We build linear drives for presses, moulding machines and test rigs, and sell them through dealers. Customers who are giving up hydraulic cylinders want an electric servo actuator that hangs on two side pivots in the place of the old cylinder.

1. Stroke 150 mm. Thrust 3.9 kN rated and 11.7 kN peak, pushing or pulling, and a top speed of 500 mm/s.
2. Duty: rated thrust at a mean speed of 80 mm/s, in air of 20 °C. Life at that duty: 8,000 hours.
3. It must hold a 390 kg load upright with the power off, and bear 500 N from the side at the rod's end, along the pivots' axis, at any stroke.
4. The machine's pivot brackets stand 113 mm apart, with 18 H7 bushes 18 mm long. The actuator swings 30° each way. From pivot axis to the rod's load face, retracted: 390 mm at most. The customer's rod eye has a male M20 x 1.5 thread that enters up to 30 mm.
5. Retracted, everything fits within 720 mm length, 170 mm width and 170 mm height. Mass: 20 kg at most.
6. It runs from the customer's 400 V servo drive, which reads a resolver and has a 24 V output for auxiliaries. The cables are M23, one power (6 pins) and one signal (17 pins), and leave to the rear.
7. IP65 in an indoor hall. The customer can run a 10 mm air hose to a dry place.
8. A dealer's fitter must be able to exchange the motor with pivots and rod eye still connected, and to regrease the drive without dismantling it, with ordinary hand tools.
9. We expect 400 a year, built to order. Works cost: 1,900 euros at most, bought parts included.

# The design

**Between the brackets**

The brackets settle the section first. With 113 mm between them I make the body 112 mm across, which leaves 0.5 mm a side.

The motor can lie beside the cylinder with a belt, or in line behind it. Side by side, a 112 mm motor and an 80 mm tube stack to 192 mm, and I have 170. In line, the actuator comes to 637 mm of the 720 allowed, so in line it is.

The pivots could sit at the tail, at the nose or in the middle. At the tail, the load face would be some 600 mm away against a limit of 390. At the nose, all the thrust would have to run back through the tube's fastenings. I put them in a block between tube and motor, 350 mm from the load face, and put the screw's thrust bearings in the same block. Thrust then goes from screw to bearings to block to pins, and the tube and motor housing stay out of it.

**From 7.3 N·m to 3.9 kN**

A 10 mm lead gives 500 mm/s at 3,000 rpm. A 5 mm lead would need 6,000 rpm, and a 20 mm lead would double the torque. With a ball screw at 85% efficiency, 3,900 N × 0.01 m / (2π × 0.85) = 7.3 N·m, and peak thrust takes 22 N·m. A sliding screw at 40% would need 15.5 N·m and turn the difference into heat. A roller screw would carry more than I need, at a price the cost aim won't stand. A rolled 25 x 10 ball screw has a 30 kN dynamic rating, so peak thrust is 39% of it.

The motor is a frameless stator and rotor, rated at exactly 7.3 N·m at stall and 22 at peak. The stator is 98 mm across, which leaves 7 mm of housing, or 6.5 under the shallow grooves. A complete motor would need a separate bell housing for the coupling, with one more sealed joint. Here the coupling lies in the front of the stator housing. It is a backlash-free jaw coupling, good for 27 N·m and 55 at peak when at 90 °C.

I check the peak load at three places:

- When the rod pushes, the bearings press on their retainer. Six M5 screws at 4 N·m clamp with about 4 kN each, 24 kN against 11.7.
- Each pin takes 5.85 kN about 10 mm out from the block. That bends it to 102 MPa at the face and presses the mouth of its 27 mm seat to 75 MPa. The side load at full stroke, 500 N × 500 mm over the 131 mm between the bushes, adds 1.9 kN to one of them, a third more. The pins are 42CrMo4; their hardening isn't in the model yet and must be specified.
- The rod is weakest in the relief of its rear thread, 32.6 mm over a 27 mm bore. Thrust gives 45 MPa there, and the side load at full stroke adds 37.

Held upright, 3.9 kN drives the screw back with at most 6.2 N·m. A spring-applied 14 N·m brake behind the motor holds it, released by the drive's 24 V.

**Keeping the nut still and the rod straight**

The nut must not turn. A key on the 40 mm rod would work at 20 mm radius, carry 1.1 kN and cut through the wiper's running surface. Instead, four pads on the nut's carrier slide in ways in the tube's bore. At 32 mm radius each carries about 170 N. They are phenolic laminate, which keeps its size beside the hot nut, with 0.05 mm at each flank.

The side load is worst at full stroke, 206 mm ahead of the middle of the rod's bush, with the pads only 83 mm behind it. The bush takes 500 × 289 / 83 = 1.74 kN. Over 40 x 30 mm at 0.5 m/s that is 0.7 MPa·m/s, which suits a PTFE-lined bush.

The tube's length is a sum. The carrier is 83 mm long and travels 150 mm with 2 mm spare at each end, so the two buffers stand 237 mm apart. Four M8 tie rods clamp head and tube to the block with about 25 kN. At the block that is some 12 MPa on the joint, against 5 from the side load, so it stays shut.

**Metal for 400 a year**

At 400 a year a die-casting tool never pays, but an extrusion die does. Tube and stator housing are sawn from their own 6063 sections, which bring the grooves, switch slots and tie-rod holes with them. Head, block, rear housing and cover are turned and milled from bar. The block is 7075, because the pressed pins would strain 6061 past its yield. Rod and carrier are C45, and the rod is hard chromed. Shaft, rod end and tie rods are 42CrMo4. Aluminium housings keep the mass down.

**Heat, air and wires**

Skin of about 0.24 m², 70 K above the hall, sheds roughly 230 W. At rated thrust and 80 mm/s I count 120 W in the winding, 55 in the screw, 12 in the iron and 18 in the brake, about 205 in all. That puts the skin at some 82 °C, which burns a hand, so a hot-surface sign is glued on top of the motor; the sides, 0.5 mm from the brackets, have no room for one. Wherever hands can reach the actuator, our manual calls for a guard on the machine that lets the air through.

The rod displaces 12.6 cm² × 50 cm/s = 38 L/min. Sealed tight, the tube would pump air and water past its wiper, so it breathes through the customer's 10 mm hose.

The M23 receptacles are bought wired. Their plugs drop through 16 mm necks and latch to winding, thermistor, brake and resolver. Nothing electric moves with the rod, so no lead inside flexes. The potted winding heads keep 4 mm of air to the housing around them for the 400 V supply.

**Putting it together, taking it apart**

Pins, bearings and retainer go into the block, then screw and carrier, then rod, pads, tie rods, tube and head. The motor is built aside: stator shrunk in, rotor with its front shield, rear housing, connectors, brake, resolver, cover, hot-surface sign. It plugs onto the coupling, and four M6 screws hold it, reached from the front beside the tube. The warning plate is glued onto the block last.

For grease, the fitter takes out a plug on top and stops the rod at 0, 67.5 or 135 mm. The carrier's nipple then lies under one of three ports.

**Against the brief**

- Stroke and speed: met, 150 mm and 500 mm/s.
- Thrust: 3.9 and 11.7 kN by calculation, with no margin over the motor's rating. To be tested. First I must work out whether the 85% also covers the drag of seals and wiper, and what torque the motor keeps at 3,000 rpm. If either takes a share, it needs a stronger motor.
- Duty: to be tested. In a 40 °C hall the skin sheds only some 165 W, which leaves about 20 mm/s at rated thrust, so the drive must limit it.
- Life: the screw gives (30 / 3.9)³ million turns, 4,550 km or 15,800 hours. The thrust bearings need an axial rating of 24 kN for 8,000 hours if the thrust always acts one way. Catalogue bearings of this size have about 20, good for some 4,700 hours, so there the life is missed unless the supplier has a stronger pair. The block needs a set rated for 24 kN each way, or more where its preload adds to the thrust; its size, room and price are to be worked out. Bush, pads and wiper slide 2,300 km in that time; their wear is to be tested.
- Holding 390 kg: met, 14 N·m against 6.2.
- Side load: met by calculation at full stroke, along the pivots only.
- Mounting: met, with 0.5 mm a side between the brackets and 0.4 when the block is warm. The journals are 17.98 mm and 20 long, the load face is at 350 mm, and the M20 thread is 30 deep. The hose fitting stands 60 mm out from the axis, 249 mm ahead of the pivots, so the brackets must not reach that far. Apart from it and the pins nothing is wider than the 112 mm body, which therefore swings its 30° each way freely between them.
- Room: met, 637 x 152 x 146 mm, without the customer's hose and cable plugs. The limits leave these 99 mm behind the receptacles and at most 34 mm beside the hose fitting; whether they fit, bends included, isn't shown until we have their sizes.
- Mass: estimated at 16.1 kg from a like actuator; my tally of the pieces is nearer 17.8. Both are under 20. To be weighed.
- Drive and cables: met. The one-speed resolver doesn't know the stroke after power-up, so the drive must find home against the rear buffer.
- IP65: to be tested, and only with the hose fitted.
- Service: met, with a needle nozzle on the grease gun. Before the motor comes off, an upright load must be propped, because the brake leaves with the motor. A forgotten prop drops the load, so a warning plate on top of the block tells the fitter to prop it before he touches the four M6 screws.
- Cost: not costed. The parts list must be priced against the 1,900 euros before release. The rolled ball screw, the two extrusions and the absence of casting tools serve it.

The buffers take homing and slow overruns, not a crash at full speed. I leave that to the drive's limits and to travel switches, which the customer can add in the tube's slot. Should these fail, the tie rods can give, so our manual calls for shock absorbers on the machine that catch 390 kg and the spinning rotor at 500 mm/s, with the motor still pushing. They must begin to act within the stroke, as only 2 mm is spare beyond it.

**What can still wear out early**

The stronger thrust bearings and the pins' hardening are not yet in the model that follows. They hold up its release.

design.py (build123d, millimetres) builds the pieces and their assembly, and ends with product, the parts list, where each made piece names the folder of its shop programs. Its other words: bodies: what moves as one, the first standing still; joins: how the copies of a body hold; joints: a tree, each at 0 in the pose drawn; stops: copies that meet at the end of a range; couples: gears, screws, belts and cables; cables: drawn only; order: each copy with the way it comes from, and how far; show: about six seconds of the product at work; stands: false if it is held, hung or bolted down; mounted: what a wall, door or bench holds; part_of: the larger machine; carries: the load of its use; yearly: how many are made in a year; spec: the ratings, loads, sizes and flows of such a product; drives: what moves each axis; tools: tool points with their payload; unit: two parts of one bought reducer or screw. Part 1 of 3:

FILE: design.py
"""In-line electric linear servo actuator on trunnions: 150 mm stroke, 3.9 kN, 11.7 kN peak, 500 mm/s.

A servomotor turns a 25 x 10 ball screw through a jaw coupling. Four pads keep the nut from turning,
so it travels and carries the hollow rod. Pieces on the main axis are built along their own Z, which
points to the rear; their Y is up and their -X is the near side.
"""
from math import acos, atan2, cos, degrees, hypot, radians, sin, sqrt, tan

from build123d import *


# ---------------------------------------------------------------- shop standards
EDGE, SEAM = 0.5, 0.3            # lead-in on shafts and bores; broken edge of seams and of narrow shoulders
PITCH = {3: 0.5, 4: 0.7, 5: 0.8, 6: 1, 8: 1.25}
CLEARANCE = {3: 3.4, 4: 4.5, 5: 5.5, 6: 6.6, 8: 9}
FINE = 1.5                       # pitch of the threads in the thrust path
RELIEF_W, RELIEF_DEPTH = 3, 1.2  # run-out of those threads
RUN_OUT = 2                      # pitches by which a tap drill goes past the thread
DRILL_ANGLE = 140
SLIP, TIGHT, K5 = 0.05, 0.04, 0.01   # on the diameter: pilots, press fits, bearing journals
SPIGOT_L, CORD = 7, 2            # every housing joint has a spigot with an O-ring
GLAND_AT, GLAND_W, GLAND_DEPTH = 2, 2.8, 1.5
LEAD_IN, LEAD_IN_L = 0.8, 1.7    # 25 degrees, where an O-ring enters a bore
KEY_W, KEY_L, KEY_DEPTH = 5, 12, 3   # DIN 6885 A 5 x 5

# ---------------------------------------------------------------- the body, from the front
HEAD_L, TUBE_L, BLOCK_L, HOUSING_L, REAR_L, COVER_L = 30, 253, 52, 172, 49, 40
TUBE_X = HEAD_L
BLOCK_X = TUBE_X + TUBE_L
HOUSING_X = BLOCK_X + BLOCK_L
REAR_X = HOUSING_X + HOUSING_L
COVER_X = REAR_X + REAR_L
STROKE, OVERTRAVEL = 150, 2

TUBE_W, TUBE_R = 80, 3
FRAME_W, ARM_W, NOTCH_R, ARM_R = 112, 74, 8.5, 1.5     # cross-shaped outline of block and motor
AXIS_Z = FRAME_W / 2
FLUTE_R, FLUTE_DEPTH = 2, 1      # the shallow lengthwise grooves
FLUTE_SEAT = FLUTE_R - FLUTE_DEPTH
SPOT_DEPTH = FLUTE_DEPTH + 0.3   # sealing faces lie below the grooves that run into them
TUBE_FLUTE_PITCH, TOP_FLUTES, SIDE_FLUTES = 14, 5, 3
FRAME_FLUTE_PITCH, FRAME_FLUTES, SHORT_FLUTES, SHORT_FLUTE_AT = 16, 4, 5, 9
SIGN_W, SIGN_T = 40, 0.5         # warning plates, on top because the sides nearly touch the host's brackets

# ---------------------------------------------------------------- rod
ROD_D, ROD_PLAY, ROD_BORE, ROD_L = 40, 0.12, 27, 214
ROD_END_X, ROD_END_HEAD, ROD_END_L, ROD_END_FLATS, ROD_END_TURN = -41, 8, 52, 36, 8
LOAD_THREAD, LOAD_THREAD_L = 20, 30     # M20 x 1.5 for a male rod eye, ISO 12240-4
END_THREAD, END_THREAD_L = 30, 33       # rod end in the rod
ROD_THREAD, ROD_TAIL = 35, 16           # rod in the carrier, 12 MPa in shear at peak thrust
REGISTER_L, REGISTER_PLAY = 6, 0.03     # the rod's ground end, left unplated, centres it in the carrier
SPANNER_D = 4                           # two holes for a pin spanner, DIN 1810 B; they also vent the bore
SPANNER_AT = ROD_L - REGISTER_L - 3     # behind the bush even at full stroke
COLLAR_L, COLLAR_SCREW_AT, COLLAR_TURN = 13, 8, -8
COLLAR_X = ROD_END_X + ROD_END_HEAD
ROD_X = COLLAR_X + COLLAR_L
CARRIER_X = ROD_X + ROD_L - REGISTER_L

# ---------------------------------------------------------------- front head and tube
BOSS_D, BOSS_L, NOSE_D, NOSE_L = 59, 3, 54, 7
HEAD_ARM_W, POCKET_R, POCKET_DEPTH = 35, 12, 14.5
WIPER_D, WIPER_W, WIPER_MOUTH, WIPER_AT = 48, 4, 44, -5.5
BUSH_D, BUSH_L = 44, 30                                 # ISO 3547, PTFE-lined; 1700 N and 0.7 MPa m/s under the side load at full stroke
BUSH_CLOSE = 0.04                                       # its seat is this much under size, so that the warm aluminium still grips; its bore closes as much
BUFFER_D, BUFFER_BORE, BUFFER_L, BUFFER_SEAT = 58, 46, 6, 3
BEAD_D, BEAD_W = BUFFER_D + 1, 1.5                      # its bead snaps into an undercut
TUBE_BORE, TUBE_PILOT, TUBE_PILOT_L = 60, 70, 7.5
WAY_W, WAY_TOP, WAY_R, WAY_TURN = 10, 33.5, 0.5, 45     # four guide ways in the bore, broached true to the end seats
SLOT_AT, SLOT_W, SLOT_D, SLOT_DEPTH = 20, 3.2, 4.4, 3   # C-slot for 4 mm travel switches
TIE_D, TIE_SQUARE, TIE_L, TIE_DEPTH, TIE_THREAD_L = 8, 64, 292, 16, 20
TIE_SOCKET, TIE_SOCKET_L, TIE_MOUTH = 4.1, 3, 5.5       # for a 4 mm key
TIE_PILOT_D, TIE_PILOT_L = 4, TIE_SOCKET_L + 1
PORT_D, PORT_FIRST, PORT_PITCH, PORT_SPOT_D, PORT_RING_T = 6, 74.5, 67.5, 12, 1.5
PORTS = [PORT_FIRST + k * PORT_PITCH for k in range(3)]
# The rod pumps 38 L/min at full speed: 20 mbar through the breather and 3 m of the host's hose, which ends in a dry place.
VENT_AT, VENT_D, VENT_L, VENT_BORE, VENT_SPOT_D, HOSE_D = 30, 12, 8, 7.5, 18, 10     # in the far side, ahead of the flung grease

# ---------------------------------------------------------------- nut carrier and screw
CARRIER_D, CARRIER_L, CARRIER_FLATS, CARRIER_FLATS_L = 58, 83, 55, 18
NUT_D, NUT_L, NUT_THREAD, NUT_NOSE = 44, 60, 40, 14
ROD_SEAT = REGISTER_L + ROD_TAIL
NUT_SEAT = ROD_SEAT + 1 + NUT_NOSE
PAD_L, PAD_H, PAD_AT, SHIM_T, PAD_EDGE = 40, 8, 60, 0.5, 0.6
PAD_PLAY = 0.05                                         # at each flank and on top, so that the pads bear before the rod cocks in its bush
PAD_W, PAD_FLOOR = WAY_W - 2 * PAD_PLAY, WAY_TOP - PAD_PLAY - PAD_H - SHIM_T
NIPPLE_D, NIPPLE_L, GREASE_HOLE, GREASE_D, GREASE_W = 6, 5, 3, 46, 4
NIPPLE_AT = TUBE_X + PORTS[-1] - CARRIER_X              # under the last port when retracted
NIPPLE_ANGLE = 90 - WAY_TURN
MAGNET_D, MAGNET_L, MAGNET_AT, MAGNET_SUNK = 10, 4, 10, 0.5
MAGNET_ANGLE = degrees(atan2(SLOT_AT, SLOT_DEPTH - TUBE_W / 2)) - WAY_TURN
SCREW_D, LEAD, BALL_D, BALL_CIRCLE = 25, 10, 4.76, 26
SCREW_X, TIP_D, TIP_L, TIP_SHOULDER_D, TIP_SHOULDER_L = 34, 12, 9, 15, 3
GRIP_D, GRIP_L, GRIP_FLATS = 20, 10, 17                 # a spanner holds the screw here while the locknut is tightened
TIP_BEARING_D, TIP_BEARING_W = 21, 5                    # the screw turns in a 6801, and the bush round it only slides
TIP_BUSH_D, TIP_LIP, TIP_BEAD_D, TIP_THROAT = 26.7, 2, 20.4, 18.5
TIP_BUSH_FLATS = 24.5                                   # air and grease pass the bush
TIP_BUSH_L = TIP_BEARING_W + 2 * TIP_LIP
TIP_BEARING_X = SCREW_X + TIP_L - TIP_BEARING_W

# ---------------------------------------------------------------- trunnion block
PIN_D, PIN_OUT = 18, 20                                     # for the host's 18 H7 pivot bushes
PIN_SEAT = 27                                               # pressed in to the floor; 75 MPa at the mouth at peak thrust
PIN_TIGHT = 0.07                                            # it still grips in a hot block; the block is warmed to 120 C for pressing
PULL_D, PULL_L, PULL_PLUG_L, PULL_PLUG_SUNK = 8, 12, 8, 1   # thread for a puller, closed by a set screw
PIN_VENT_D = 4                                              # lets the air out of the seat
BOLT_AT, BOLT_POCKET, BOLT_POCKET_R, BOLT_POCKET_DEPTH, BOLT_L = (-49, 31), (-42, 25), 5, 17, 50
JOURNAL_D, BEARING_D, BEARING_W, BEARING_SHOULDER = 20, 47, 14, 40
NUT_ROOM, NUT_ROOM_AT, THRUST_AT, THRUST_COLLAR_L = 46, 6, 14, 8
RETAINER_D, RETAINER_T, RETAINER_NOSE, RETAINER_PCD, RETAINER_ROOM, RETAINER_SCREW_L = 76, 8, 4, 62, 78, 20
RETAINER_AT = THRUST_AT + 2 * BEARING_W + RETAINER_NOSE
RETAINER_FLOOR = RETAINER_AT - 0.6                          # the flange stands clear, so that the nose clamps the outer rings
SLEEVE_D, SLEEVE_L, SCREW_SEAL_D, SEAL_W = 28, 14, 38, 7
LOCKNUT_D, LOCKNUT_L, LOCK_SCREW_AT = 32, 10, 6             # its slots and locking screws stand clear of the block
THRUST_X = BLOCK_X + THRUST_AT
SLEEVE_X = THRUST_X + 2 * BEARING_W
LOCKNUT_X = SLEEVE_X + SLEEVE_L

# ---------------------------------------------------------------- coupling and motor
HUB_D, HUB_BORE, HUB_L, HUB_GAP, SPIDER_W = 55, 16, 18, 18, 14
HUB_SCREW_D, HUB_SCREW_L, HUB_SCREW_AT = 6, 20, (-7, -20)
HUB_X = LOCKNUT_X + LOCKNUT_L + 1
SHAFT_X = HUB_X + HUB_L + HUB_GAP
MOTOR_PILOT, HOUSING_BORE, WINDING_ROOM, STATOR_PILOT_L = 100, 94, 95, 10
SHIELD_AT, SHIELD_T, SHIELD_WEB_D, SHIELD_WEB_L, SHIELD_HUB_D, SHIELD_L = 66, 7, 70, 10, 52, 27
HUB_ROOM, HUB_ROOM_L, SHAFT_SEAL_D, SHAFT_SEAL_W = 60, 4, 35, 5
SHIELD_PCD, SHIELD_SCREW_L, RIB_W, RIB_L = 88, 16, 9, 10    # the shield is screwed to what the boring leaves of four ribs in the housing
RIB_AT = SHIELD_AT + SHIELD_T
FRONT_BEARING_D, FRONT_BEARING_W, FRONT_SHOULDER, FRONT_BEARING_AT = 42, 12, 37, 11.5
SHIELD_X = HOUSING_X + SHIELD_AT
SHAFT_SEAL_X = SHIELD_X + HUB_ROOM_L
FRONT_BEARING_X = SHIELD_X + FRONT_BEARING_AT
STATOR_D, STATOR_BORE, STACK_L, STATOR_AT, SLOTS, POLES = 98, 60, 60, 95, 18, 12
WINDING_D, WINDING_BORE, WINDING_L = 87, 64, 8
TOOTH_W, TOOTH_NECK_D, TOOTH_ROOT_D = 5.8, 64.2, 86.8       # the teeth have parallel flanks
AIR_GAP, ROTOR_BORE, ROTOR_L = 0.6, 30, 62
ROTOR_STOP_D, ROTOR_STOP_L = 34, 1.5                        # the shaft's collar stands clear of the ears of the front bearing's circlip
STATOR_X = HOUSING_X + STATOR_AT
SHRINK = 0.18                                               # the housing still grips the stack at 90 C
STATOR_PIN_AT, STATOR_PIN_L, STATOR_PIN_IN = 141, 8, 1.8    # a pin in the underside, driven to the keyway's floor once the stack is in
ROTOR_X = STATOR_X - (ROTOR_L - STACK_L) / 2
WINDING_END_X = STATOR_X + STACK_L + WINDING_L
REAR_JOURNAL, REAR_BEARING_D, REAR_BEARING_W, REAR_BEARING_AT, WAVE_L = 17, 40, 12, -3, 1.5
REAR_BEARING_X = REAR_X + REAR_BEARING_AT
BRAKE_D, BRAKE_L, BRAKE_AT, BRAKE_PCD, BRAKE_BORE, BRAKE_JOURNAL, BRAKE_HUB_L, BRAKE_SCREW_L = 76, 30, 13, 66, 28, 15, 14, 45
BRAKE_X = REAR_X + BRAKE_AT
REAR_ROOM, REAR_FLOOR, WALL_RELIEF = 92, 14.5, (52, 92)
MOUNT_D, MOUNT_T, MOUNT_HUB_D, MOUNT_PILOT_L, MOUNT_PCD, CLAMP_T = 74, 5, 52, 2, 45, 3
CLAMP_GAP = 0.5                                             # the resolver stands proud, so that its clamp ring bears on it alone
MOUNT_X = BRAKE_X + BRAKE_L
RESOLVER_D, RESOLVER_L, RESOLVER_AT, RESOLVER_BORE, RESOLVER_ROTOR_D, RESOLVER_CLEAR = 36.8, 16, 8, 9.52, 20, 32    # size 15
RESOLVER_X = MOUNT_X + RESOLVER_AT
RESOLVER_END_X = RESOLVER_X + RESOLVER_L
RESOLVER_KEY_W, RESOLVER_KEY_L, RESOLVER_KEY_DEPTH = 3, 8, 1.8      # DIN 6885 A 3 x 3
SHAFT_THREAD, SHAFT_THREAD_L, CENTRE_DEPTH = 8, 12, 3
REAR_SCREW_GRID, REAR_SCREW_SEAT, REAR_SCREW_L, REAR_SCREW_BORE = (97, 58), 38, 50, 9.5
COVER_SCREW_GRID, COVER_SCREW_SEAT, COVER_SCREW_L, COVER_SCREW_BORE = (99, 34), 22, 30, 7.5     # sunk in the rear face
COVER_ROOM, COVER_DEPTH, COVER_PLAY = 84, 34, 0.15
JACK_L = 10                                         # two of the cover's screws jack it off in these M4 threads
DOWEL_D, DOWEL_L, DOWEL_SEAT, DOWEL_HOLE, DOWEL_HOLE_L = 4, 10, 6, 4.2, 5
DOWEL_BORE = DOWEL_D - 0.02
FRONT_DOWEL, REAR_DOWEL = (30, -49), (-30, -49)     # one dowel clocks each joint of the motor
EARTH_R, EARTH_ANGLE, LUG_T = 42, 28, 0.8
EARTH_WASHER_T, STRAP_AT, STRAP_W, STRAP_T, STRAP_TURN = 1.2, 23, 2.5, 1, 122      # a cable tie holds the resolver's leads to the brake

# ---------------------------------------------------------------- plugs inside the motor
# Width and thickness of the socket, depth of its pocket, its wall, length of the plug's grip, pitch of the poles
PHASE_PLUG, PAIR_PLUG, RESOLVER_PLUG = (15, 6.4, 9, 1, 8, 4.2), (8, 6.4, 7, 1, 8, 2.5), (10, 4, 3.5, 0.8, 2.5, 2.5)
STEM_R, STEM_L = 41.5, BRAKE_X - WINDING_END_X      # the stator's two sockets reach through windows in the bearing wall
WINDOW_W, WINDOW_OVER = 8, 4
BRAKE_SOCKET_R, BRAKE_SOCKET_L, MOUNT_NOTCH_W = 32, 10, 10
RESOLVER_SOCKET_R, RESOLVER_SOCKET_L, RESOLVER_SOCKET_ANGLE = 13, 4.5, 120

# ---------------------------------------------------------------- rear cover and connectors
DOME_R, DOME_SIDE = 180, 33.5       # the dome's radius, and the cover's length in the middle of a side
DOME_CENTRE = DOME_SIDE - sqrt(DOME_R ** 2 - AXIS_Z ** 2)
PLUG_AT, PLUG_APART, PLUG_FLANGE, PLUG_FLANGE_T, PLUG_HOLES, GASKET_T = 24, 41, 28, 2.5, 22.6, 0.5     # M23 flange 28 x 28
GASKET_FREE = 0.6                   # squeezed to GASKET_T
PLUG_PAD, PLUG_PAD_R, PLUG_WAY, PLUG_SCREW_L = 29, 3, 16, 8
SWIVEL_AT = 6                       # the elbow turns on the flange here, above the screws' heads
SIGNAL, POWER = 0, 1
ELBOW_D, ELBOW_BORE, ELBOW_H, ELBOW_L = 26, 20, 22, {SIGNAL: 30, POWER: 27}
SHELL_D, SHELL_BORE, SHELL_START, SHELL_L = 23, 17, -10, {SIGNAL: 19, POWER: 21}     # M23 x 1 for the cables' plugs
PLUG_X = REAR_X + PLUG_AT
PAD_Z = AXIS_Z + FRAME_W / 2 - SPOT_DEPTH
FLANGE_Z = PAD_Z + GASKET_T

# Circlips: groove diameter, thickness, groove width, radial width
DIN471 = {12: (11.5, 1, 1.1, 2.5), 15: (14.3, 1, 1.1, 2.8), 20: (19, 1.2, 1.3, 3)}
DIN472 = {42: (44.5, 1.75, 1.85, 4.1)}

UP, DOWN = (Align.CENTER, Align.CENTER, Align.MIN), (Align.CENTER, Align.CENTER, Align.MAX)


# ================================================================ patterns and profiles
def row(count, pitch):
    return [(k - (count - 1) / 2) * pitch for k in range(count)]


def grid(across, high):
    return [(sx * across / 2, sy * high / 2) for sx, sy in ((1, 1), (-1, 1), (-1, -1), (1, -1))]


def polar(r, angle):
    return r * cos(radians(angle)), r * sin(radians(angle))


def circle_of(count, d, first):
    return [polar(d / 2, first + 360 * k / count) for k in range(count)]


def pinwheel(x, y):
    return [(x, y), (-y, x), (-x, -y), (y, -x)]


def contour(start, *steps, bore=False, ends=(EDGE, EDGE)):
    """Points (r, z) of a stepped shaft or bore. A step is (diameter, z where it ends); outer corners are chamfered."""
    side, points = -1 if bore else 1, []
    for k, (d, end) in enumerate(steps):
        r = d / 2
        first = min(EDGE, max(side * (r - steps[k - 1][0] / 2), 0)) if k else ends[0]
        last = min(EDGE, max(side * (r - steps[k + 1][0] / 2), 0)) if k + 1 < len(steps) else ends[1]
        for point in ((r - side * first, start), (r, start + first), (r, end - last), (r - side * last, end)):
            if not points or hypot(point[0] - points[-1][0], point[1] - points[-1][1]) > 1e-6:
                points.append(point)
        start = end
    return points


def half_section(outside, inside=None):
    """The face between two contours, to be revolved about Z."""
    inside = inside or [(0, outside[0][1]), (0, outside[-1][1])]
    with BuildSketch(Plane.XZ) as section:
        with BuildLine():
            Polyline(*outside, *inside[::-1], close=True)
        make_face()
    return section.sketch


def band(d0, d1, z0, z1):
    """The section of a plain ring or groove."""
    return half_section([(max(d0, d1) / 2, z0), (max(d0, d1) / 2, z1)], [(min(d0, d1) / 2, z0), (min(d0, d1) / 2, z1)])


def spigot(pilot, face, way, play=SLIP):
    """Contour of a spigot that stands out from a face, to the rear (1) or the front (-1)."""
    if way > 0:
        return contour(face, (pilot - play, face + SPIGOT_L), ends=(0, EDGE))
    return contour(face - SPIGOT_L, (pilot - play, face), ends=(EDGE, 0))


def led_in(bore, front=True, rear=True):
    """The contour of a bore, with the O-ring's lead-in in place of the chamfer at a mouth."""
    bore = list(bore)
    for wanted, mouth, wall, way in ((front, 0, 1, 1), (rear, -1, -2, -1)):
        if wanted:
            r, z = bore[wall][0], bore[mouth][1]
            bore[mouth], bore[wall] = (r + LEAD_IN, z), (r, z + way * LEAD_IN_L)
    return bore


def gland(pilot, face, way):
    """Its O-ring groove: mouth, root, from, to."""
    return pilot, pilot - 2 * GLAND_DEPTH, *sorted((face + way * GLAND_AT, face + way * (GLAND_AT + GLAND_W)))


def undercut(floor, way):
    """Groove for a buffer's bead, from the floor of its recess to the rear (1) or the front (-1)."""
    return BUFFER_D - 1, BEAD_D + 0.2, *sorted((floor, floor + way * BEAD_W))


def clip_groove(d, table, face, way):
    """Groove for a circlip that bears on a face and lies to its rear (1) or front (-1)."""
    root, _, width, _ = table[d]
    return d + (1 if root < d else -1), root, *sorted((face, face + way * width))


def drill_point(d):
    return d / 2 / tan(radians(DRILL_ANGLE / 2))


def drilled(d, depth):
    """The room of a blind hole, from z = 0 down."""
    with BuildPart() as hole:
        revolve(half_section([(d / 2, 0), (d / 2, -depth), (0, -depth - drill_point(d))], [(0, 0)]), Axis.Z)
    return hole.part


def tapped(d, depth, pitch=None):
    """The room of a blind tapped hole, from z = 0 down."""
    pitch = pitch or PITCH[d]
    with BuildPart() as hole:
        add(drilled(d - pitch, depth + RUN_OUT * pitch))
        Cylinder(d / 2, depth, align=DOWN)
    return hole.part


def dowel_seat():
    """The room of a reamed blind hole, from z = 0 down."""
    with BuildPart() as hole:
        add(drilled(DOWEL_D - 0.2, DOWEL_SEAT + 1))
        Cylinder(DOWEL_BORE / 2, DOWEL_SEAT, align=DOWN)
    return hole.part


def on_front(points, z=0):
    return [Location((x, y, z), (180, 0, 0)) for x, y in points]


def on_rear(points, z):
    return [Location((x, y, z)) for x, y in points]


def radial(r, angle, z):
    """A place on a piece's side, its z pointing outward and its x along the piece."""
    return Location(Plane((*polar(r, angle), z), x_dir=(0, 0, 1), z_dir=(*polar(1, angle), 0)))


def cross_outline(width, arm, notch_r):
    """A square with its four corners relieved."""
    with BuildSketch() as cross:
        Rectangle(width, arm)
        Rectangle(arm, width)
        fillet([v for v in cross.vertices() if max(abs(v.X), abs(v.Y)) > width / 2 - 0.01], ARM_R)
        fillet([v for v in cross.vertices() if max(abs(v.X), abs(v.Y)) < arm / 2 + 0.01], notch_r)
    return cross.sketch


def frame(length):
    """A length of the cross-shaped outline, its edges broken at both seams."""
    with BuildPart() as body:
        extrude(cross_outline(FRAME_W, ARM_W, NOTCH_R), length)
        chamfer(body.edges().filter_by(Plane.XY), SEAM)
    return body.part


def motor_flutes():
    with BuildSketch() as flutes:
        with Locations(*[p for across in row(FRAME_FLUTES, FRAME_FLUTE_PITCH) for p in pinwheel(FRAME_W / 2 + FLUTE_SEAT, across)]):
            Circle(FLUTE_R)
    return flutes.sketch


def housing_bore():
    with BuildSketch() as bore:
        Circle(HOUSING_BORE / 2)
        with PolarLocations(SHIELD_PCD / 2 + RIB_W / 2, 4, start_angle=45):
            SlotCenterToCenter(RIB_W, RIB_W, mode=Mode.SUBTRACT)
    return bore.sketch


def housing_section():
    with BuildSketch() as section:
        add(cross_outline(FRAME_W, ARM_W, NOTCH_R))
        add(motor_flutes(), mode=Mode.SUBTRACT)
        add(housing_bore(), mode=Mode.SUBTRACT)
    return section.sketch


TIE_HOLES = grid(TIE_SQUARE, TIE_SQUARE)
BOLT_HOLES = pinwheel(*BOLT_AT)
RETAINER_HOLES, SHIELD_HOLES = circle_of(6, RETAINER_PCD, 30), circle_of(4, SHIELD_PCD, 45)
REAR_HOLES, COVER_HOLES = grid(*REAR_SCREW_GRID), grid(*COVER_SCREW_GRID)
JACK_HOLES = circle_of(2, COVER_SCREW_GRID[0], 0)
BRAKE_HOLES, CLAMP_HOLES = circle_of(3, BRAKE_PCD, 90), circle_of(3, MOUNT_PCD, 60)
EARTH_HOLE = polar(EARTH_R, EARTH_ANGLE)
PLUG_SIDES = row(2, PLUG_APART)                         # signal on the near side, power on the far one
WINDOWS = [(STEM_R, PHASE_PLUG[0] + WINDOW_OVER), (-STEM_R, PAIR_PLUG[0] + WINDOW_OVER)]     # place across, and length


def way_pair(turn, stock=0):
    """Two opposite guide ways; stock is what the extrusion leaves for the broach."""
    with BuildSketch() as pair:
        RectangleRounded(2 * (WAY_TOP - stock), WAY_W - 2 * stock, WAY_R, rotation=turn)
    return pair.sketch


def tube_section(stock=0):
    with BuildSketch() as section:
        RectangleRounded(TUBE_W, TUBE_W, TUBE_R)
        for side in (1, -1):
            skin = side * (TUBE_W / 2 + FLUTE_SEAT)
            with Locations(*[(x, skin) for x in row(TOP_FLUTES, TUBE_FLUTE_PITCH)], *[(skin, y) for y in row(SIDE_FLUTES, TUBE_FLUTE_PITCH)]):
                Circle(FLUTE_R, mode=Mode.SUBTRACT)
            with Locations((side * (TUBE_W / 2 - SLOT_DEPTH), SLOT_AT)):
                Circle(SLOT_D / 2, mode=Mode.SUBTRACT)
            with Locations((side * TUBE_W / 2, SLOT_AT)):
                Rectangle(2 * SLOT_DEPTH, SLOT_W, mode=Mode.SUBTRACT)
        Circle(TUBE_BORE / 2, mode=Mode.SUBTRACT)
        for turn in (WAY_TURN, -WAY_TURN):
            add(way_pair(turn, stock), mode=Mode.SUBTRACT)
        with Locations(*TIE_HOLES):
            Circle(CLEARANCE[TIE_D] / 2, mode=Mode.SUBTRACT)
    return section.sketch


# ================================================================ made pieces: cylinder
HEAD_END = HEAD_L + SPIGOT_L
HEAD_NOSE = contour(-NOSE_L, (NOSE_D, -BOSS_L), (BOSS_D, 0), ends=(EDGE, 0))
HEAD_SPIGOT, HEAD_GLAND = spigot(TUBE_PILOT, HEAD_L, 1), gland(TUBE_PILOT, HEAD_L, 1)
HEAD_THROAT = ROD_D + 1
HEAD_BORE = contour(-NOSE_L, (WIPER_MOUTH, WIPER_AT + WIPER_W), (HEAD_THROAT, 0), (BUSH_D - BUSH_CLOSE, BUSH_L), (BUFFER_D, BUSH_L + BUFFER_SEAT), (TUBE_BORE, HEAD_END), bore=True)
WIPER_GROOVE = WIPER_MOUTH - 1, WIPER_D, WIPER_AT, WIPER_AT + WIPER_W
HEAD_UNDERCUT = undercut(BUSH_L, 1)


def make_front_head():
    with BuildPart() as head:
        extrude(cross_outline(TUBE_W, HEAD_ARM_W, POCKET_R), POCKET_DEPTH)
        with BuildSketch(Plane.XY.offset(POCKET_DEPTH)):
            RectangleRounded(TUBE_W, TUBE_W, TUBE_R)
        extrude(amount=HEAD_L - POCKET_DEPTH)
        revolve(half_section(HEAD_NOSE), Axis.Z)
        revolve(half_section(HEAD_SPIGOT), Axis.Z)
        for room in (half_section(HEAD_BORE), band(*HEAD_GLAND), band(*WIPER_GROOVE), band(*HEAD_UNDERCUT)):
            revolve(room, Axis.Z, mode=Mode.SUBTRACT)
        with Locations(*TIE_HOLES):
            Hole(CLEARANCE[TIE_D] / 2)
    return head.part


TUBE_FRONT_SEAT = led_in(contour(0, (TUBE_PILOT, TUBE_PILOT_L), bore=True, ends=(EDGE, 0)), rear=False)
TUBE_REAR_SEAT = led_in(contour(TUBE_L - TUBE_PILOT_L, (TUBE_PILOT, TUBE_L), bore=True, ends=(0, EDGE)), front=False)
TUBE_WALL = (TUBE_W - TUBE_BORE) / 2


def make_tube():
    with BuildPart() as tube:
        extrude(tube_section(), TUBE_L)
        for seat in (TUBE_FRONT_SEAT, TUBE_REAR_SEAT):
            revolve(half_section(seat), Axis.Z, mode=Mode.SUBTRACT)
        with Locations(*[radial(TUBE_W / 2, 90, z) for z in PORTS]):
            CounterBoreHole(PORT_D / 2, PORT_SPOT_D / 2, SPOT_DEPTH, TUBE_WALL + 1)
        with Locations(radial(TUBE_W / 2, 0, VENT_AT)):
            CounterBoreHole(VENT_D / 2, VENT_SPOT_D / 2, SPOT_DEPTH, TUBE_WALL + 1)
    return tube.part


def tie_socket():
    with BuildSketch() as socket:
        RegularPolygon(TIE_SOCKET / 2, 6, major_radius=False)
    return socket.sketch


def make_tie_rod():
    with BuildPart() as rod:
        revolve(half_section(contour(0, (TIE_D, TIE_L))), Axis.Z)
        extrude(tie_socket(), TIE_SOCKET_L, mode=Mode.SUBTRACT)
        with Locations(*on_front([(0, 0)])):
            add(drilled(TIE_PILOT_D, TIE_PILOT_L), mode=Mode.SUBTRACT)
            Cone(0, TIE_MOUTH / 2, TIE_MOUTH / 2, align=DOWN, mode=Mode.SUBTRACT)
    return rod.part


BUFFER_OUTSIDE, BUFFER_INSIDE = contour(0, (BEAD_D, BUFFER_L), ends=(0.7, 0)), contour(0, (BUFFER_BORE, BUFFER_L), bore=True, ends=(0, 0))
BUFFER_WAIST = BEAD_D, BUFFER_D, BEAD_W, BUFFER_L


def make_buffer():
    with BuildPart() as buffer:
        revolve(half_section(BUFFER_OUTSIDE, BUFFER_INSIDE), Axis.Z)
        revolve(band(*BUFFER_WAIST), Axis.Z, mode=Mode.SUBTRACT)
    return buffer.part


ROD_OUTSIDE = contour(0, (ROD_D - ROD_PLAY, ROD_L), ends=(EDGE, SEAM)) + contour(ROD_L, (ROD_THREAD, ROD_L + ROD_TAIL), ends=(0, 1))
ROD_INSIDE = contour(0, (END_THREAD, END_THREAD_L + RELIEF_W), (ROD_BORE, ROD_L + ROD_TAIL), bore=True)
ROD_RELIEF = ROD_THREAD, ROD_THREAD - 2 * RELIEF_DEPTH, ROD_L, ROD_L + RELIEF_W
ROD_BORE_RELIEF = END_THREAD - 1, END_THREAD + 0.6, END_THREAD_L, END_THREAD_L + RELIEF_W
SPANNER_HOLES = [radial(ROD_D / 2, angle, SPANNER_AT) for angle in (90, 270)]


def make_rod():
    with BuildPart() as rod:
        revolve(half_section(ROD_OUTSIDE, ROD_INSIDE), Axis.Z)
        for relief in (ROD_RELIEF, ROD_BORE_RELIEF):
            revolve(band(*relief), Axis.Z, mode=Mode.SUBTRACT)
        with Locations(*SPANNER_HOLES):
            Cylinder(SPANNER_D / 2, ROD_D / 4, align=DOWN, mode=Mode.SUBTRACT)
    return rod.part


ROD_END_OUTSIDE = contour(0, (ROD_D, ROD_END_HEAD), (END_THREAD, ROD_END_L), ends=(0.8, 1))
ROD_END_RELIEF = END_THREAD, END_THREAD - 2 * RELIEF_DEPTH, ROD_END_HEAD + COLLAR_L - RELIEF_W + EDGE, ROD_END_HEAD + COLLAR_L + EDGE
ROD_END_MOUTH = contour(0, (LOAD_THREAD, 2), bore=True, ends=(1, 0))


def make_rod_end():
    with BuildPart() as end:
        revolve(half_section(ROD_END_OUTSIDE), Axis.Z)
        with BuildSketch():
            RegularPolygon(ROD_END_FLATS / 2, 6, major_radius=False)
        extrude(amount=ROD_END_L, mode=Mode.INTERSECT)
        for room in (band(*ROD_END_RELIEF), half_section(ROD_END_MOUTH)):
            revolve(room, Axis.Z, mode=Mode.SUBTRACT)
        with Locations(*on_front([(0, 0)])):
            add(tapped(LOAD_THREAD, LOAD_THREAD_L, FINE), mode=Mode.SUBTRACT)
    return end.part


COLLAR_BORE = END_THREAD + 0.1
COLLAR_OUTSIDE, COLLAR_INSIDE = contour(0, (ROD_D, COLLAR_L), ends=(0.3, 0.3)), contour(0, (COLLAR_BORE, COLLAR_L), bore=True)


def make_lock_collar():
    with BuildPart() as collar:
        revolve(half_section(COLLAR_OUTSIDE, COLLAR_INSIDE), Axis.Z)
        with Locations(radial(ROD_D / 2, 180, COLLAR_SCREW_AT)):
            Cylinder(4 / 2, ROD_D / 4, align=DOWN, mode=Mode.SUBTRACT)
    return collar.part


CARRIER_OUTSIDE = contour(0, (CARRIER_D, CARRIER_L))
CARRIER_REGISTER = contour(0, (ROD_D - ROD_PLAY + REGISTER_PLAY, REGISTER_L), bore=True, ends=(EDGE, 0))
CARRIER_ROD_BORE = contour(REGISTER_L, (ROD_THREAD, ROD_SEAT), bore=True, ends=(SEAM, 0))
CARRIER_NUT_BORE = contour(ROD_SEAT, (NUT_THREAD, NUT_SEAT), (NUT_D + SLIP, CARRIER_L), bore=True, ends=(0, EDGE))
CARRIER_RELIEF = NUT_THREAD - 1, NUT_THREAD + 0.6, ROD_SEAT, ROD_SEAT + 3 * FINE
PAD_TIGHT, SHIM_PLAY = 0.08, 0.4
PAD_POCKET = PAD_L - PAD_TIGHT, PAD_W - PAD_TIGHT
GREASE_GROOVE = NUT_D - 1, GREASE_D, NIPPLE_AT - GREASE_W / 2, NIPPLE_AT + GREASE_W / 2
MAGNET_HOLE = MAGNET_D + 0.1
PAD_PLACES = [radial(PAD_FLOOR, 90 * k, PAD_AT) for k in range(4)]
NIPPLE_PLACE, MAGNET_PLACE = radial(CARRIER_D / 2, NIPPLE_ANGLE, NIPPLE_AT), radial(CARRIER_D / 2, MAGNET_ANGLE, MAGNET_AT)


def make_nut_carrier():
    with BuildPart() as carrier:
        revolve(half_section(CARRIER_OUTSIDE, CARRIER_REGISTER + CARRIER_ROD_BORE + CARRIER_NUT_BORE), Axis.Z)
        for groove in (CARRIER_RELIEF, GREASE_GROOVE):
            revolve(band(*groove), Axis.Z, mode=Mode.SUBTRACT)
        with PolarLocations(CARRIER_FLATS / 2, 2):
            Box(CARRIER_D, CARRIER_D, CARRIER_FLATS_L, align=(Align.MIN, Align.CENTER, Align.MIN), mode=Mode.SUBTRACT)
        with BuildSketch(*[Plane(place) for place in PAD_PLACES]):
            SlotOverall(*PAD_POCKET)
        extrude(amount=PAD_H, mode=Mode.SUBTRACT)
        with Locations(NIPPLE_PLACE):
            Cylinder(NIPPLE_D / 2, CARRIER_D / 4, align=DOWN, mode=Mode.SUBTRACT)
        with Locations(MAGNET_PLACE):
            Cylinder(MAGNET_HOLE / 2, MAGNET_L + MAGNET_SUNK, align=DOWN, mode=Mode.SUBTRACT)
    return carrier.part


def make_guide_pad():
    with BuildPart() as pad:
        with BuildSketch():
            SlotOverall(PAD_L, PAD_W)
        extrude(amount=PAD_H)
        chamfer(pad.edges().filter_by(Plane.XY), PAD_EDGE)
    return pad.part


def make_pad_shim():
    with BuildPart() as shim:
        with BuildSketch():
            SlotOverall(PAD_L - SHIM_PLAY, PAD_W - SHIM_PLAY)
        extrude(amount=SHIM_T)
    return shim.part


TIP_BUSH_OUTSIDE = contour(0, (TIP_BUSH_D, TIP_BUSH_L), ends=(EDGE, EDGE))
TIP_BUSH_INSIDE = contour(0, (TIP_BEAD_D, TIP_BUSH_L - TIP_LIP), bore=True, ends=(EDGE, 0)) + contour(TIP_BUSH_L - TIP_LIP, (TIP_THROAT, TIP_BUSH_L), bore=True, ends=(0, EDGE))
TIP_BUSH_SEAT = TIP_BEAD_D - 1, TIP_BEARING_D, TIP_LIP, TIP_BUSH_L - TIP_LIP      # the bearing snaps in behind the bead


def make_tip_bush():
    with BuildPart() as bush:
        revolve(half_section(TIP_BUSH_OUTSIDE, TIP_BUSH_INSIDE), Axis.Z)
        revolve(band(*TIP_BUSH_SEAT), Axis.Z, mode=Mode.SUBTRACT)
        Box(2 * TIP_BUSH_D, TIP_BUSH_FLATS, TIP_BUSH_L, align=UP, mode=Mode.INTERSECT)
    return bush.part


# ================================================================ made pieces: trunnion block
BLOCK_FRONT_SPIGOT, BLOCK_FRONT_GLAND = spigot(TUBE_PILOT, 0, -1), gland(TUBE_PILOT, 0, -1)
BLOCK_REAR_SPIGOT, BLOCK_REAR_GLAND = spigot(MOTOR_PILOT, BLOCK_L, 1), gland(MOTOR_PILOT, BLOCK_L, 1)
BLOCK_BORE = contour(-SPIGOT_L, (BUFFER_D, BUFFER_SEAT - SPIGOT_L), (NUT_ROOM, NUT_ROOM_AT), (BEARING_SHOULDER, THRUST_AT), (BEARING_D, RETAINER_FLOOR),
                     (RETAINER_ROOM, BLOCK_L + SPIGOT_L), bore=True)
BLOCK_UNDERCUT = undercut(BUFFER_SEAT - SPIGOT_L, -1)
PIN_PLACES = [radial(FRAME_W / 2, angle, BLOCK_L / 2) for angle in (180, 0)]
TIE_TAP, RETAINER_TAP = TIE_DEPTH + 2, RETAINER_SCREW_L - RETAINER_T + 2


def bolt_pockets():
    """One pocket in each arm, all turned the same way round."""
    with BuildSketch() as pockets:
        for turn, corner in enumerate(pinwheel(*BOLT_POCKET)):
            with Locations(Location((*corner, 0), 90 * turn)):
                RectangleRounded(22, 19, BOLT_POCKET_R, align=(Align.MAX, Align.MIN))
    return pockets.sketch


def make_trunnion_block():
    with BuildPart() as block:
        add(frame(BLOCK_L))
        extrude(bolt_pockets(), BOLT_POCKET_DEPTH, mode=Mode.SUBTRACT)
        revolve(half_section(BLOCK_FRONT_SPIGOT), Axis.Z)
        revolve(half_section(BLOCK_REAR_SPIGOT), Axis.Z)
        for room in (half_section(BLOCK_BORE), band(*BLOCK_FRONT_GLAND), band(*BLOCK_REAR_GLAND), band(*BLOCK_UNDERCUT)):
            revolve(room, Axis.Z, mode=Mode.SUBTRACT)
        with Locations(*BOLT_HOLES):
            Hole(CLEARANCE[6] / 2)
        with Locations(*on_front(TIE_HOLES)):
            add(tapped(TIE_D, TIE_TAP), mode=Mode.SUBTRACT)
        with Locations(*on_rear(RETAINER_HOLES, RETAINER_FLOOR)):
            add(tapped(5, RETAINER_TAP), mode=Mode.SUBTRACT)
        with Locations(*on_rear([FRONT_DOWEL], BLOCK_L)):
            add(drilled(DOWEL_HOLE, DOWEL_HOLE_L), mode=Mode.SUBTRACT)
        with Locations(*PIN_PLACES):
            Cylinder(PIN_D / 2, PIN_SEAT, align=DOWN, mode=Mode.SUBTRACT)
            Cone(0, PIN_D / 2 + EDGE, PIN_D / 2 + EDGE, align=DOWN, mode=Mode.SUBTRACT)
    return block.part


PIN_PLAY = 0.02
PIN_OUTSIDE = contour(-PIN_SEAT, (PIN_D + PIN_TIGHT, 0), (PIN_D - PIN_PLAY, PIN_OUT), ends=(1, 1))
PULL_MOUTH = PULL_D + 0.4


def make_trunnion_pin():
    with BuildPart() as pin:
        revolve(half_section(PIN_OUTSIDE), Axis.Z)
        with Locations((0, 0, PIN_OUT)):
            add(tapped(PULL_D, PULL_L), mode=Mode.SUBTRACT)
            Cone(0, PULL_MOUTH / 2, PULL_MOUTH / 2, align=DOWN, mode=Mode.SUBTRACT)
            Hole(PIN_VENT_D / 2)
    return pin.part


RETAINER_OUTSIDE = contour(-RETAINER_NOSE, (BEARING_D - SLIP, 0), (RETAINER_D, RETAINER_T))
RETAINER_INSIDE = contour(-RETAINER_NOSE, (BEARING_SHOULDER, -2), (SLEEVE_D + 4, RETAINER_T - SEAL_W), (SCREW_SEAL_D, RETAINER_T), bore=True)


def make_bearing_retainer():
    with BuildPart() as retainer:
        revolve(half_section(RETAINER_OUTSIDE, RETAINER_INSIDE), Axis.Z)
        with Locations(*RETAINER_HOLES):
            Hole(CLEARANCE[5] / 2)
    return retainer.part


SLEEVE_BORE = JOURNAL_D + SLIP


def sleeve_contours(length, edge):
    return contour(0, (SLEEVE_D, length), ends=(edge, edge)), contour(0, (SLEEVE_BORE, length), bore=True, ends=(edge, edge))


def make_seal_sleeve():
    with BuildPart() as sleeve:
        revolve(half_section(*sleeve_contours(SLEEVE_L, EDGE)), Axis.Z)
    return sleeve.part


def make_thrust_collar():
    """Spreads the thrust from the screw's shoulder, which the raceway runs through, over the inner ring."""
    with BuildPart() as collar:
        revolve(half_section(*sleeve_contours(THRUST_COLLAR_L, SEAM)), Axis.Z)
    return collar.part


# ================================================================ made pieces: motor
HOUSING_FRONT = led_in(contour(0, (MOTOR_PILOT, RIB_AT), bore=True, ends=(EDGE, 0)), rear=False)
HOUSING_REAR = led_in(contour(RIB_AT + RIB_L, (WINDING_ROOM, STATOR_AT), (STATOR_D - SHRINK, HOUSING_L - STATOR_PILOT_L), (MOTOR_PILOT, HOUSING_L), bore=True, ends=(0, EDGE)), front=False)
STATOR_PIN_HOLE, STATOR_PIN_DEPTH = radial(FRAME_W / 2, 270, STATOR_PIN_AT), (FRAME_W - STATOR_D) / 2 + 1
BOLT_TAP, REAR_TAP = BOLT_L - (BLOCK_L - BOLT_POCKET_DEPTH) + 2, REAR_SCREW_L - REAR_SCREW_SEAT + 2


def make_stator_housing():
    with BuildPart() as housing:
        add(frame(HOUSING_L))
        for room in (motor_flutes(), housing_bore()):
            extrude(room, HOUSING_L, mode=Mode.SUBTRACT)
        for room in (HOUSING_FRONT, HOUSING_REAR):
            revolve(half_section(room), Axis.Z, mode=Mode.SUBTRACT)
        with Locations(*SHIELD_HOLES):
            with Locations((0, 0, RIB_AT)):
                Cylinder(4 / 2, RIB_L, align=UP, mode=Mode.SUBTRACT)
        with Locations(*on_front(BOLT_HOLES)):
            add(tapped(6, BOLT_TAP), mode=Mode.SUBTRACT)
        with Locations(*on_rear(REAR_HOLES, HOUSING_L)):
            add(tapped(5, REAR_TAP), mode=Mode.SUBTRACT)
        with Locations(*on_front([FRONT_DOWEL]), *on_rear([REAR_DOWEL], HOUSING_L)):
            add(dowel_seat(), mode=Mode.SUBTRACT)
        with Locations(STATOR_PIN_HOLE):
            Hole(DOWEL_BORE / 2, STATOR_PIN_DEPTH)
    return housing.part


SHIELD_OUTSIDE = contour(0, (MOTOR_PILOT - SLIP, SHIELD_T), (SHIELD_WEB_D, SHIELD_WEB_L), (SHIELD_HUB_D, SHIELD_L))
SHIELD_INSIDE = contour(0, (HUB_ROOM, HUB_ROOM_L), (SHAFT_SEAL_D, HUB_ROOM_L + SHAFT_SEAL_W), (JOURNAL_D + 10, FRONT_BEARING_AT - 1), (FRONT_SHOULDER, FRONT_BEARING_AT),
                        (FRONT_BEARING_D, SHIELD_L), bore=True)
BEARING_CLIP_GROOVE, SHIELD_GLAND = clip_groove(FRONT_BEARING_D, DIN472, FRONT_BEARING_AT + FRONT_BEARING_W, 1), gland(MOTOR_PILOT, SHIELD_T, -1)


def make_front_shield():
    with BuildPart() as shield:
        revolve(half_section(SHIELD_OUTSIDE, SHIELD_INSIDE), Axis.Z)
        for groove in (BEARING_CLIP_GROOVE, SHIELD_GLAND):
            revolve(band(*groove), Axis.Z, mode=Mode.SUBTRACT)
        with Locations(*SHIELD_HOLES):
            Hole(CLEARANCE[4] / 2)
    return shield.part


# The shaft's steps from the front: diameter, and where each ends on the main axis
SHAFT_STEPS = [(d, x - SHAFT_X) for d, x in (
    (HUB_BORE - PIN_PLAY, SHAFT_X + HUB_L), (JOURNAL_D + K5, FRONT_BEARING_X + FRONT_BEARING_W), (25, ROTOR_X - ROTOR_STOP_L), (ROTOR_STOP_D, ROTOR_X),
    (ROTOR_BORE + TIGHT, ROTOR_X + ROTOR_L), (22, REAR_BEARING_X), (REAR_JOURNAL + K5, BRAKE_X), (BRAKE_JOURNAL - PIN_PLAY, RESOLVER_X),
    (RESOLVER_BORE - PIN_PLAY, RESOLVER_END_X - 0.5), (SHAFT_THREAD, RESOLVER_END_X + SHAFT_THREAD_L))]
SHAFT_L = SHAFT_STEPS[-1][1]
SHAFT_OUTSIDE = contour(0, *SHAFT_STEPS)
SHAFT_FRONT_GROOVE = clip_groove(JOURNAL_D, DIN471, FRONT_BEARING_X - SHAFT_X, -1)
SHAFT_REAR_GROOVE = clip_groove(BRAKE_JOURNAL, DIN471, BRAKE_X + BRAKE_HUB_L - SHAFT_X, 1)
SHAFT_RELIEF = SHAFT_THREAD, SHAFT_THREAD - 1.8, SHAFT_STEPS[-2][1], SHAFT_STEPS[-2][1] + 2
# Keyways for coupling, brake hub and resolver: length, width, depth, the seat's diameter, and the middle along the shaft
SHAFT_KEYS = [(KEY_L, KEY_W, KEY_DEPTH, HUB_BORE, HUB_L / 2), (KEY_L, KEY_W, KEY_DEPTH, BRAKE_JOURNAL, BRAKE_X + BRAKE_HUB_L / 2 - SHAFT_X),
              (RESOLVER_KEY_L, RESOLVER_KEY_W, RESOLVER_KEY_DEPTH, RESOLVER_BORE, RESOLVER_X + RESOLVER_L / 2 - SHAFT_X)]
SHAFT_KEY_PLACES = [radial(d / 2 - depth, 90, z) for _, _, depth, d, z in SHAFT_KEYS]


def make_rotor_shaft():
    with BuildPart() as shaft:
        revolve(half_section(SHAFT_OUTSIDE), Axis.Z)
        for groove in (SHAFT_FRONT_GROOVE, SHAFT_REAR_GROOVE, SHAFT_RELIEF):
            revolve(band(*groove), Axis.Z, mode=Mode.SUBTRACT)
        for place, (length, width, *_) in zip(SHAFT_KEY_PLACES, SHAFT_KEYS):
            with BuildSketch(Plane(place)):
                SlotOverall(length, width)
            extrude(amount=width, mode=Mode.SUBTRACT)
        with Locations(*on_front([(0, 0)]), (0, 0, SHAFT_L)):
            Cone(0, CENTRE_DEPTH * tan(radians(30)), CENTRE_DEPTH, align=DOWN, mode=Mode.SUBTRACT)
    return shaft.part


REAR_SPIGOT, REAR_GLAND = spigot(MOTOR_PILOT, 0, -1), gland(MOTOR_PILOT, 0, -1)
WAVE_AT = REAR_BEARING_AT + REAR_BEARING_W
REAR_INSIDE = led_in(contour(-SPIGOT_L, (REAR_BEARING_D, WAVE_AT + WAVE_L), (REAR_BEARING_D - 8, BRAKE_AT), (BRAKE_D + SLIP, REAR_FLOOR), (REAR_ROOM, REAR_L), bore=True), front=False)
PLUG_PLACES = [Location(Plane((x, FRAME_W / 2 - SPOT_DEPTH, PLUG_AT), x_dir=(0, 0, 1), z_dir=(0, 1, 0))) for x in PLUG_SIDES]
PLUG_TAP, COVER_TAP = PLUG_SCREW_L - PLUG_FLANGE_T - GASKET_T + 1, COVER_SCREW_L - COVER_SCREW_SEAT + 2
PLUG_WAY_DEPTH = 22

def make_rear_housing():
    with BuildPart() as rear:
        add(frame(REAR_L))
        extrude(motor_flutes(), REAR_L, mode=Mode.SUBTRACT)
        revolve(half_section(REAR_SPIGOT), Axis.Z)
        for room in (half_section(REAR_INSIDE), band(*REAR_GLAND), band(*WALL_RELIEF, -SPIGOT_L, 0)):
            revolve(room, Axis.Z, mode=Mode.SUBTRACT)
        with Locations(*BRAKE_HOLES, EARTH_HOLE):
            Cylinder(4 / 2, REAR_FLOOR, align=UP, mode=Mode.SUBTRACT)
        with BuildSketch():
            for across, length in WINDOWS:
                with Locations((across, 0)):
                    SlotOverall(length, WINDOW_W, rotation=90)
        extrude(amount=REAR_FLOOR + EDGE, mode=Mode.SUBTRACT)
        with Locations(*on_rear(REAR_HOLES, REAR_L)):
            CounterBoreHole(CLEARANCE[5] / 2, REAR_SCREW_BORE / 2, REAR_L - REAR_SCREW_SEAT)
        with Locations(*on_rear(COVER_HOLES, REAR_L)):
            add(tapped(4, COVER_TAP), mode=Mode.SUBTRACT)
        with Locations(*on_front([REAR_DOWEL])):
            add(drilled(DOWEL_HOLE, DOWEL_HOLE_L), mode=Mode.SUBTRACT)
        with Locations(*on_rear([REAR_DOWEL], REAR_L)):
            add(dowel_seat(), mode=Mode.SUBTRACT)
        with BuildSketch(*[Plane(place) for place in PLUG_PLACES]):
            RectangleRounded(PLUG_PAD, PLUG_PAD, PLUG_PAD_R)
        extrude(amount=SPOT_DEPTH, mode=Mode.SUBTRACT)
        with Locations(*PLUG_PLACES):
            Cylinder(PLUG_WAY / 2, PLUG_WAY_DEPTH, align=DOWN, mode=Mode.SUBTRACT)
            with GridLocations(PLUG_HOLES, PLUG_HOLES, 2, 2):
                add(tapped(3, PLUG_TAP), mode=Mode.SUBTRACT)
    return rear.part


MOUNT_L = RESOLVER_AT + RESOLVER_L - CLAMP_GAP
MOUNT_OUTSIDE = contour(-MOUNT_PILOT_L, (BRAKE_BORE - SLIP, 0), (MOUNT_D, MOUNT_T), (MOUNT_HUB_D, MOUNT_L))
MOUNT_INSIDE = contour(-MOUNT_PILOT_L, (22, MOUNT_T - 1), (RESOLVER_CLEAR, RESOLVER_AT), (RESOLVER_D + SLIP, MOUNT_L), bore=True)
CLAMP_SCREW_L = 10
CLAMP_TAP = CLAMP_SCREW_L - CLAMP_T - CLAMP_GAP + 1.5


def make_resolver_mount():
    with BuildPart() as mount:
        revolve(half_section(MOUNT_OUTSIDE, MOUNT_INSIDE), Axis.Z)
        with Locations(*BRAKE_HOLES):
            Hole(CLEARANCE[4] / 2)
        with BuildSketch():
            with Locations((BRAKE_SOCKET_R + MOUNT_NOTCH_W / 2, 0)):
                SlotCenterToCenter(MOUNT_NOTCH_W, MOUNT_NOTCH_W)
        extrude(amount=MOUNT_T, mode=Mode.SUBTRACT)
        with Locations(*on_rear(CLAMP_HOLES, MOUNT_L)):
            add(tapped(3, CLAMP_TAP), mode=Mode.SUBTRACT)
    return mount.part


CLAMP_D = MOUNT_HUB_D + 2


def make_resolver_clamp():
    with BuildPart() as clamp:
        with BuildSketch():
            Circle(CLAMP_D / 2)
            Circle(RESOLVER_CLEAR / 2, mode=Mode.SUBTRACT)
            with Locations(*CLAMP_HOLES):
                Circle(CLEARANCE[3] / 2, mode=Mode.SUBTRACT)
        extrude(amount=CLAMP_T)
    return clamp.part


COVER_SPIGOT, COVER_GLAND = spigot(REAR_ROOM, 0, -1, COVER_PLAY), gland(REAR_ROOM, 0, -1)
COVER_INSIDE = contour(-SPIGOT_L, (COVER_ROOM, COVER_DEPTH), bore=True, ends=(EDGE, 0))


def make_rear_cover():
    with BuildPart() as cover:
        add(frame(COVER_L))
        extrude(motor_flutes(), COVER_L, mode=Mode.SUBTRACT)
        with Locations((0, 0, DOME_CENTRE)):
            Sphere(DOME_R, rotation=(0, 0, 45), mode=Mode.INTERSECT)
        with Locations(*[(*p, SHORT_FLUTE_AT) for across in row(SHORT_FLUTES, FRAME_FLUTE_PITCH) for p in pinwheel(FRAME_W / 2 + FLUTE_SEAT, across)]):
            add(short_flute(), mode=Mode.SUBTRACT)
        revolve(half_section(COVER_SPIGOT), Axis.Z)
        for room in (half_section(COVER_INSIDE), band(*COVER_GLAND)):
            revolve(room, Axis.Z, mode=Mode.SUBTRACT)
        with Locations(*on_rear(COVER_HOLES, COVER_L)):
            CounterBoreHole(CLEARANCE[4] / 2, COVER_SCREW_BORE / 2, COVER_L - COVER_SCREW_SEAT)
        with Locations(*on_rear(JACK_HOLES, COVER_L)):
            CounterBoreHole(4 / 2, COVER_SCREW_BORE / 2, COVER_L - JACK_L)
        with Locations(*on_front([REAR_DOWEL])):
            add(drilled(DOWEL_HOLE, DOWEL_HOLE_L), mode=Mode.SUBTRACT)
    return cover.part


def short_flute():
    with BuildPart() as flute:
        with BuildSketch(Plane.XZ):
            with BuildLine():
                start = RadiusArc((0, -FLUTE_R), (FLUTE_R, 0), -FLUTE_R)
                Polyline(start @ 1, (FLUTE_R, COVER_L), (0, COVER_L), start @ 0)
            make_face()
        revolve(axis=Axis.Z)
    return flute.part


# ================================================================ bought pieces: fasteners, bearings, seals
def socket_screw(d, length, head_d, head_h, socket):
    with BuildPart() as screw:
        revolve(half_section(contour(-length, (d, 0), ends=(0.1 * d, 0))), Axis.Z)
        revolve(half_section(contour(0, (head_d, head_h), ends=(0, 0.08 * d))), Axis.Z)
        with BuildSketch(Plane.XY.offset(head_h)):
            RegularPolygon(socket / 2, 6, major_radius=False)
        extrude(amount=-0.55 * head_h, mode=Mode.SUBTRACT)
    return screw.part


def make_cap_screw(d, length):
    """ISO 4762."""
    head_d, socket = {3: (5.5, 2.5), 4: (7, 3), 5: (8.5, 4), 6: (10, 5)}[d]
    return socket_screw(d, length, head_d, d, socket)


def make_port_plug():
    """DIN 7984 M6 x 8."""
    return socket_screw(PORT_D, 8, 10, 4, 4)


def make_breather():
    collar, flats, length = 2, VENT_SPOT_D - 1, 21
    with BuildPart() as breather:
        with BuildSketch(Plane.XY.offset(collar)):
            RegularPolygon(flats / 2, 6, major_radius=False)
        extrude(amount=6)
        revolve(half_section(contour(-VENT_L, (VENT_D, 0), (flats, collar), (flats - 1, length - 3), (HOSE_D + 2, length - 1.5), (flats - 2, length))), Axis.Z)
        with Locations((0, 0, length)):
            CounterBoreHole(VENT_BORE / 2, HOSE_D / 2, 16)
    return breather.part


def make_set_screw(d, length):
    """ISO 4026."""
    with BuildPart() as screw:
        revolve(half_section(contour(-length, (d, 0), ends=(EDGE, 0))), Axis.Z)
        with BuildSketch():
            RegularPolygon(d / 4, 6, major_radius=False)
        extrude(amount=-0.4 * d, mode=Mode.SUBTRACT)
    return screw.part


def make_nut():
    """ISO 4032 M8."""
    height = 6.8
    with BuildPart() as nut:
        with BuildSketch():
            RegularPolygon(13 / 2, 6, major_radius=False)
        extrude(amount=height)
        revolve(half_section([(6.4, 0), (7.7, 0.9), (7.7, height - 0.9), (6.4, height)], contour(0, (8, height), bore=True, ends=(0.4, 0.4))), Axis.Z, mode=Mode.INTERSECT)
    return nut.part


def make_ring(bore, d, length):
    with BuildPart() as ring:
        revolve(band(bore, d, 0, length), Axis.Z)
    return ring.part


def make_dowel(length):
    with BuildPart() as dowel:
        revolve(half_section(contour(0, (DOWEL_D, length), ends=(0.4, 0.4))), Axis.Z)
    return dowel.part


def make_key(length, width):
    with BuildPart() as key:
        with BuildSketch():
            SlotOverall(length, width)
        extrude(amount=width)
    return key.part


def make_rod_bush():
    """As it sits, closed by its housing."""
    with BuildPart() as bush:
        revolve(half_section(contour(0, (BUSH_D + TIGHT, BUSH_L)), contour(0, (ROD_D - BUSH_CLOSE, BUSH_L), bore=True, ends=(SEAM, SEAM))), Axis.Z)
    return bush.part


def make_circlip(d, table):
    root, thickness, _, width = table[d]
    free = root + 2 * width * (1 if root < d else -1)
    with BuildPart() as clip:
        with BuildSketch():
            Circle(max(root, free) / 2)
            Circle(min(root, free) / 2, mode=Mode.SUBTRACT)
            Rectangle(d / 8, d, align=(Align.CENTER, Align.MAX), mode=Mode.SUBTRACT)
            with Locations(*[polar((root + free) / 4, 270 + turn) for turn in (-16, 16)]):
                Circle(width / 5, mode=Mode.SUBTRACT)
        extrude(amount=thickness)
    return clip.part


def make_o_ring(pilot):
    with BuildPart() as ring:
        Torus(pilot / 2 - GLAND_DEPTH + CORD / 2, CORD / 2)
    return ring.part


def make_inner_ring(bore, land, width):
    with BuildPart() as ring:
        revolve(half_section(contour(0, (land, width), ends=(0, 0)), contour(0, (bore, width), bore=True)), Axis.Z)
        with Locations((0, 0, width / 2)):
            Torus(land / 2 + 0.17 * width, 0.28 * width + 0.05, mode=Mode.SUBTRACT)
    return ring.part


def make_outer_ring(land, d, width):
    seal, lip, back = d / 2 - 0.3 * width, land / 2 + 0.3, 0.3
    with BuildPart() as ring:
        revolve(half_section(contour(0, (d, width)), [(seal, 0), (seal, back), (lip, back), (lip, width - back), (seal, width - back), (seal, width)]), Axis.Z)
        with Locations((0, 0, width / 2)):
            Torus(land / 2 + 0.17 * width, 0.28 * width)
    return ring.part


def make_shaft_seal(shaft, d, width):
    """Form A; its lip points to the front."""
    r, outer = shaft / 2, d / 2
    with BuildPart() as seal:
        revolve(half_section([(outer, 0), (outer, width), (r + 1, width), (r + 0.6, 4), (r - 0.2, 2), (r + 0.8, 0.8)],
                             [(outer - 1.4, 0), (outer - 1.4, width - 1.5), (r + 2.2, width - 1.5), (r + 2.2, 0.8)]), Axis.Z)
    return seal.part
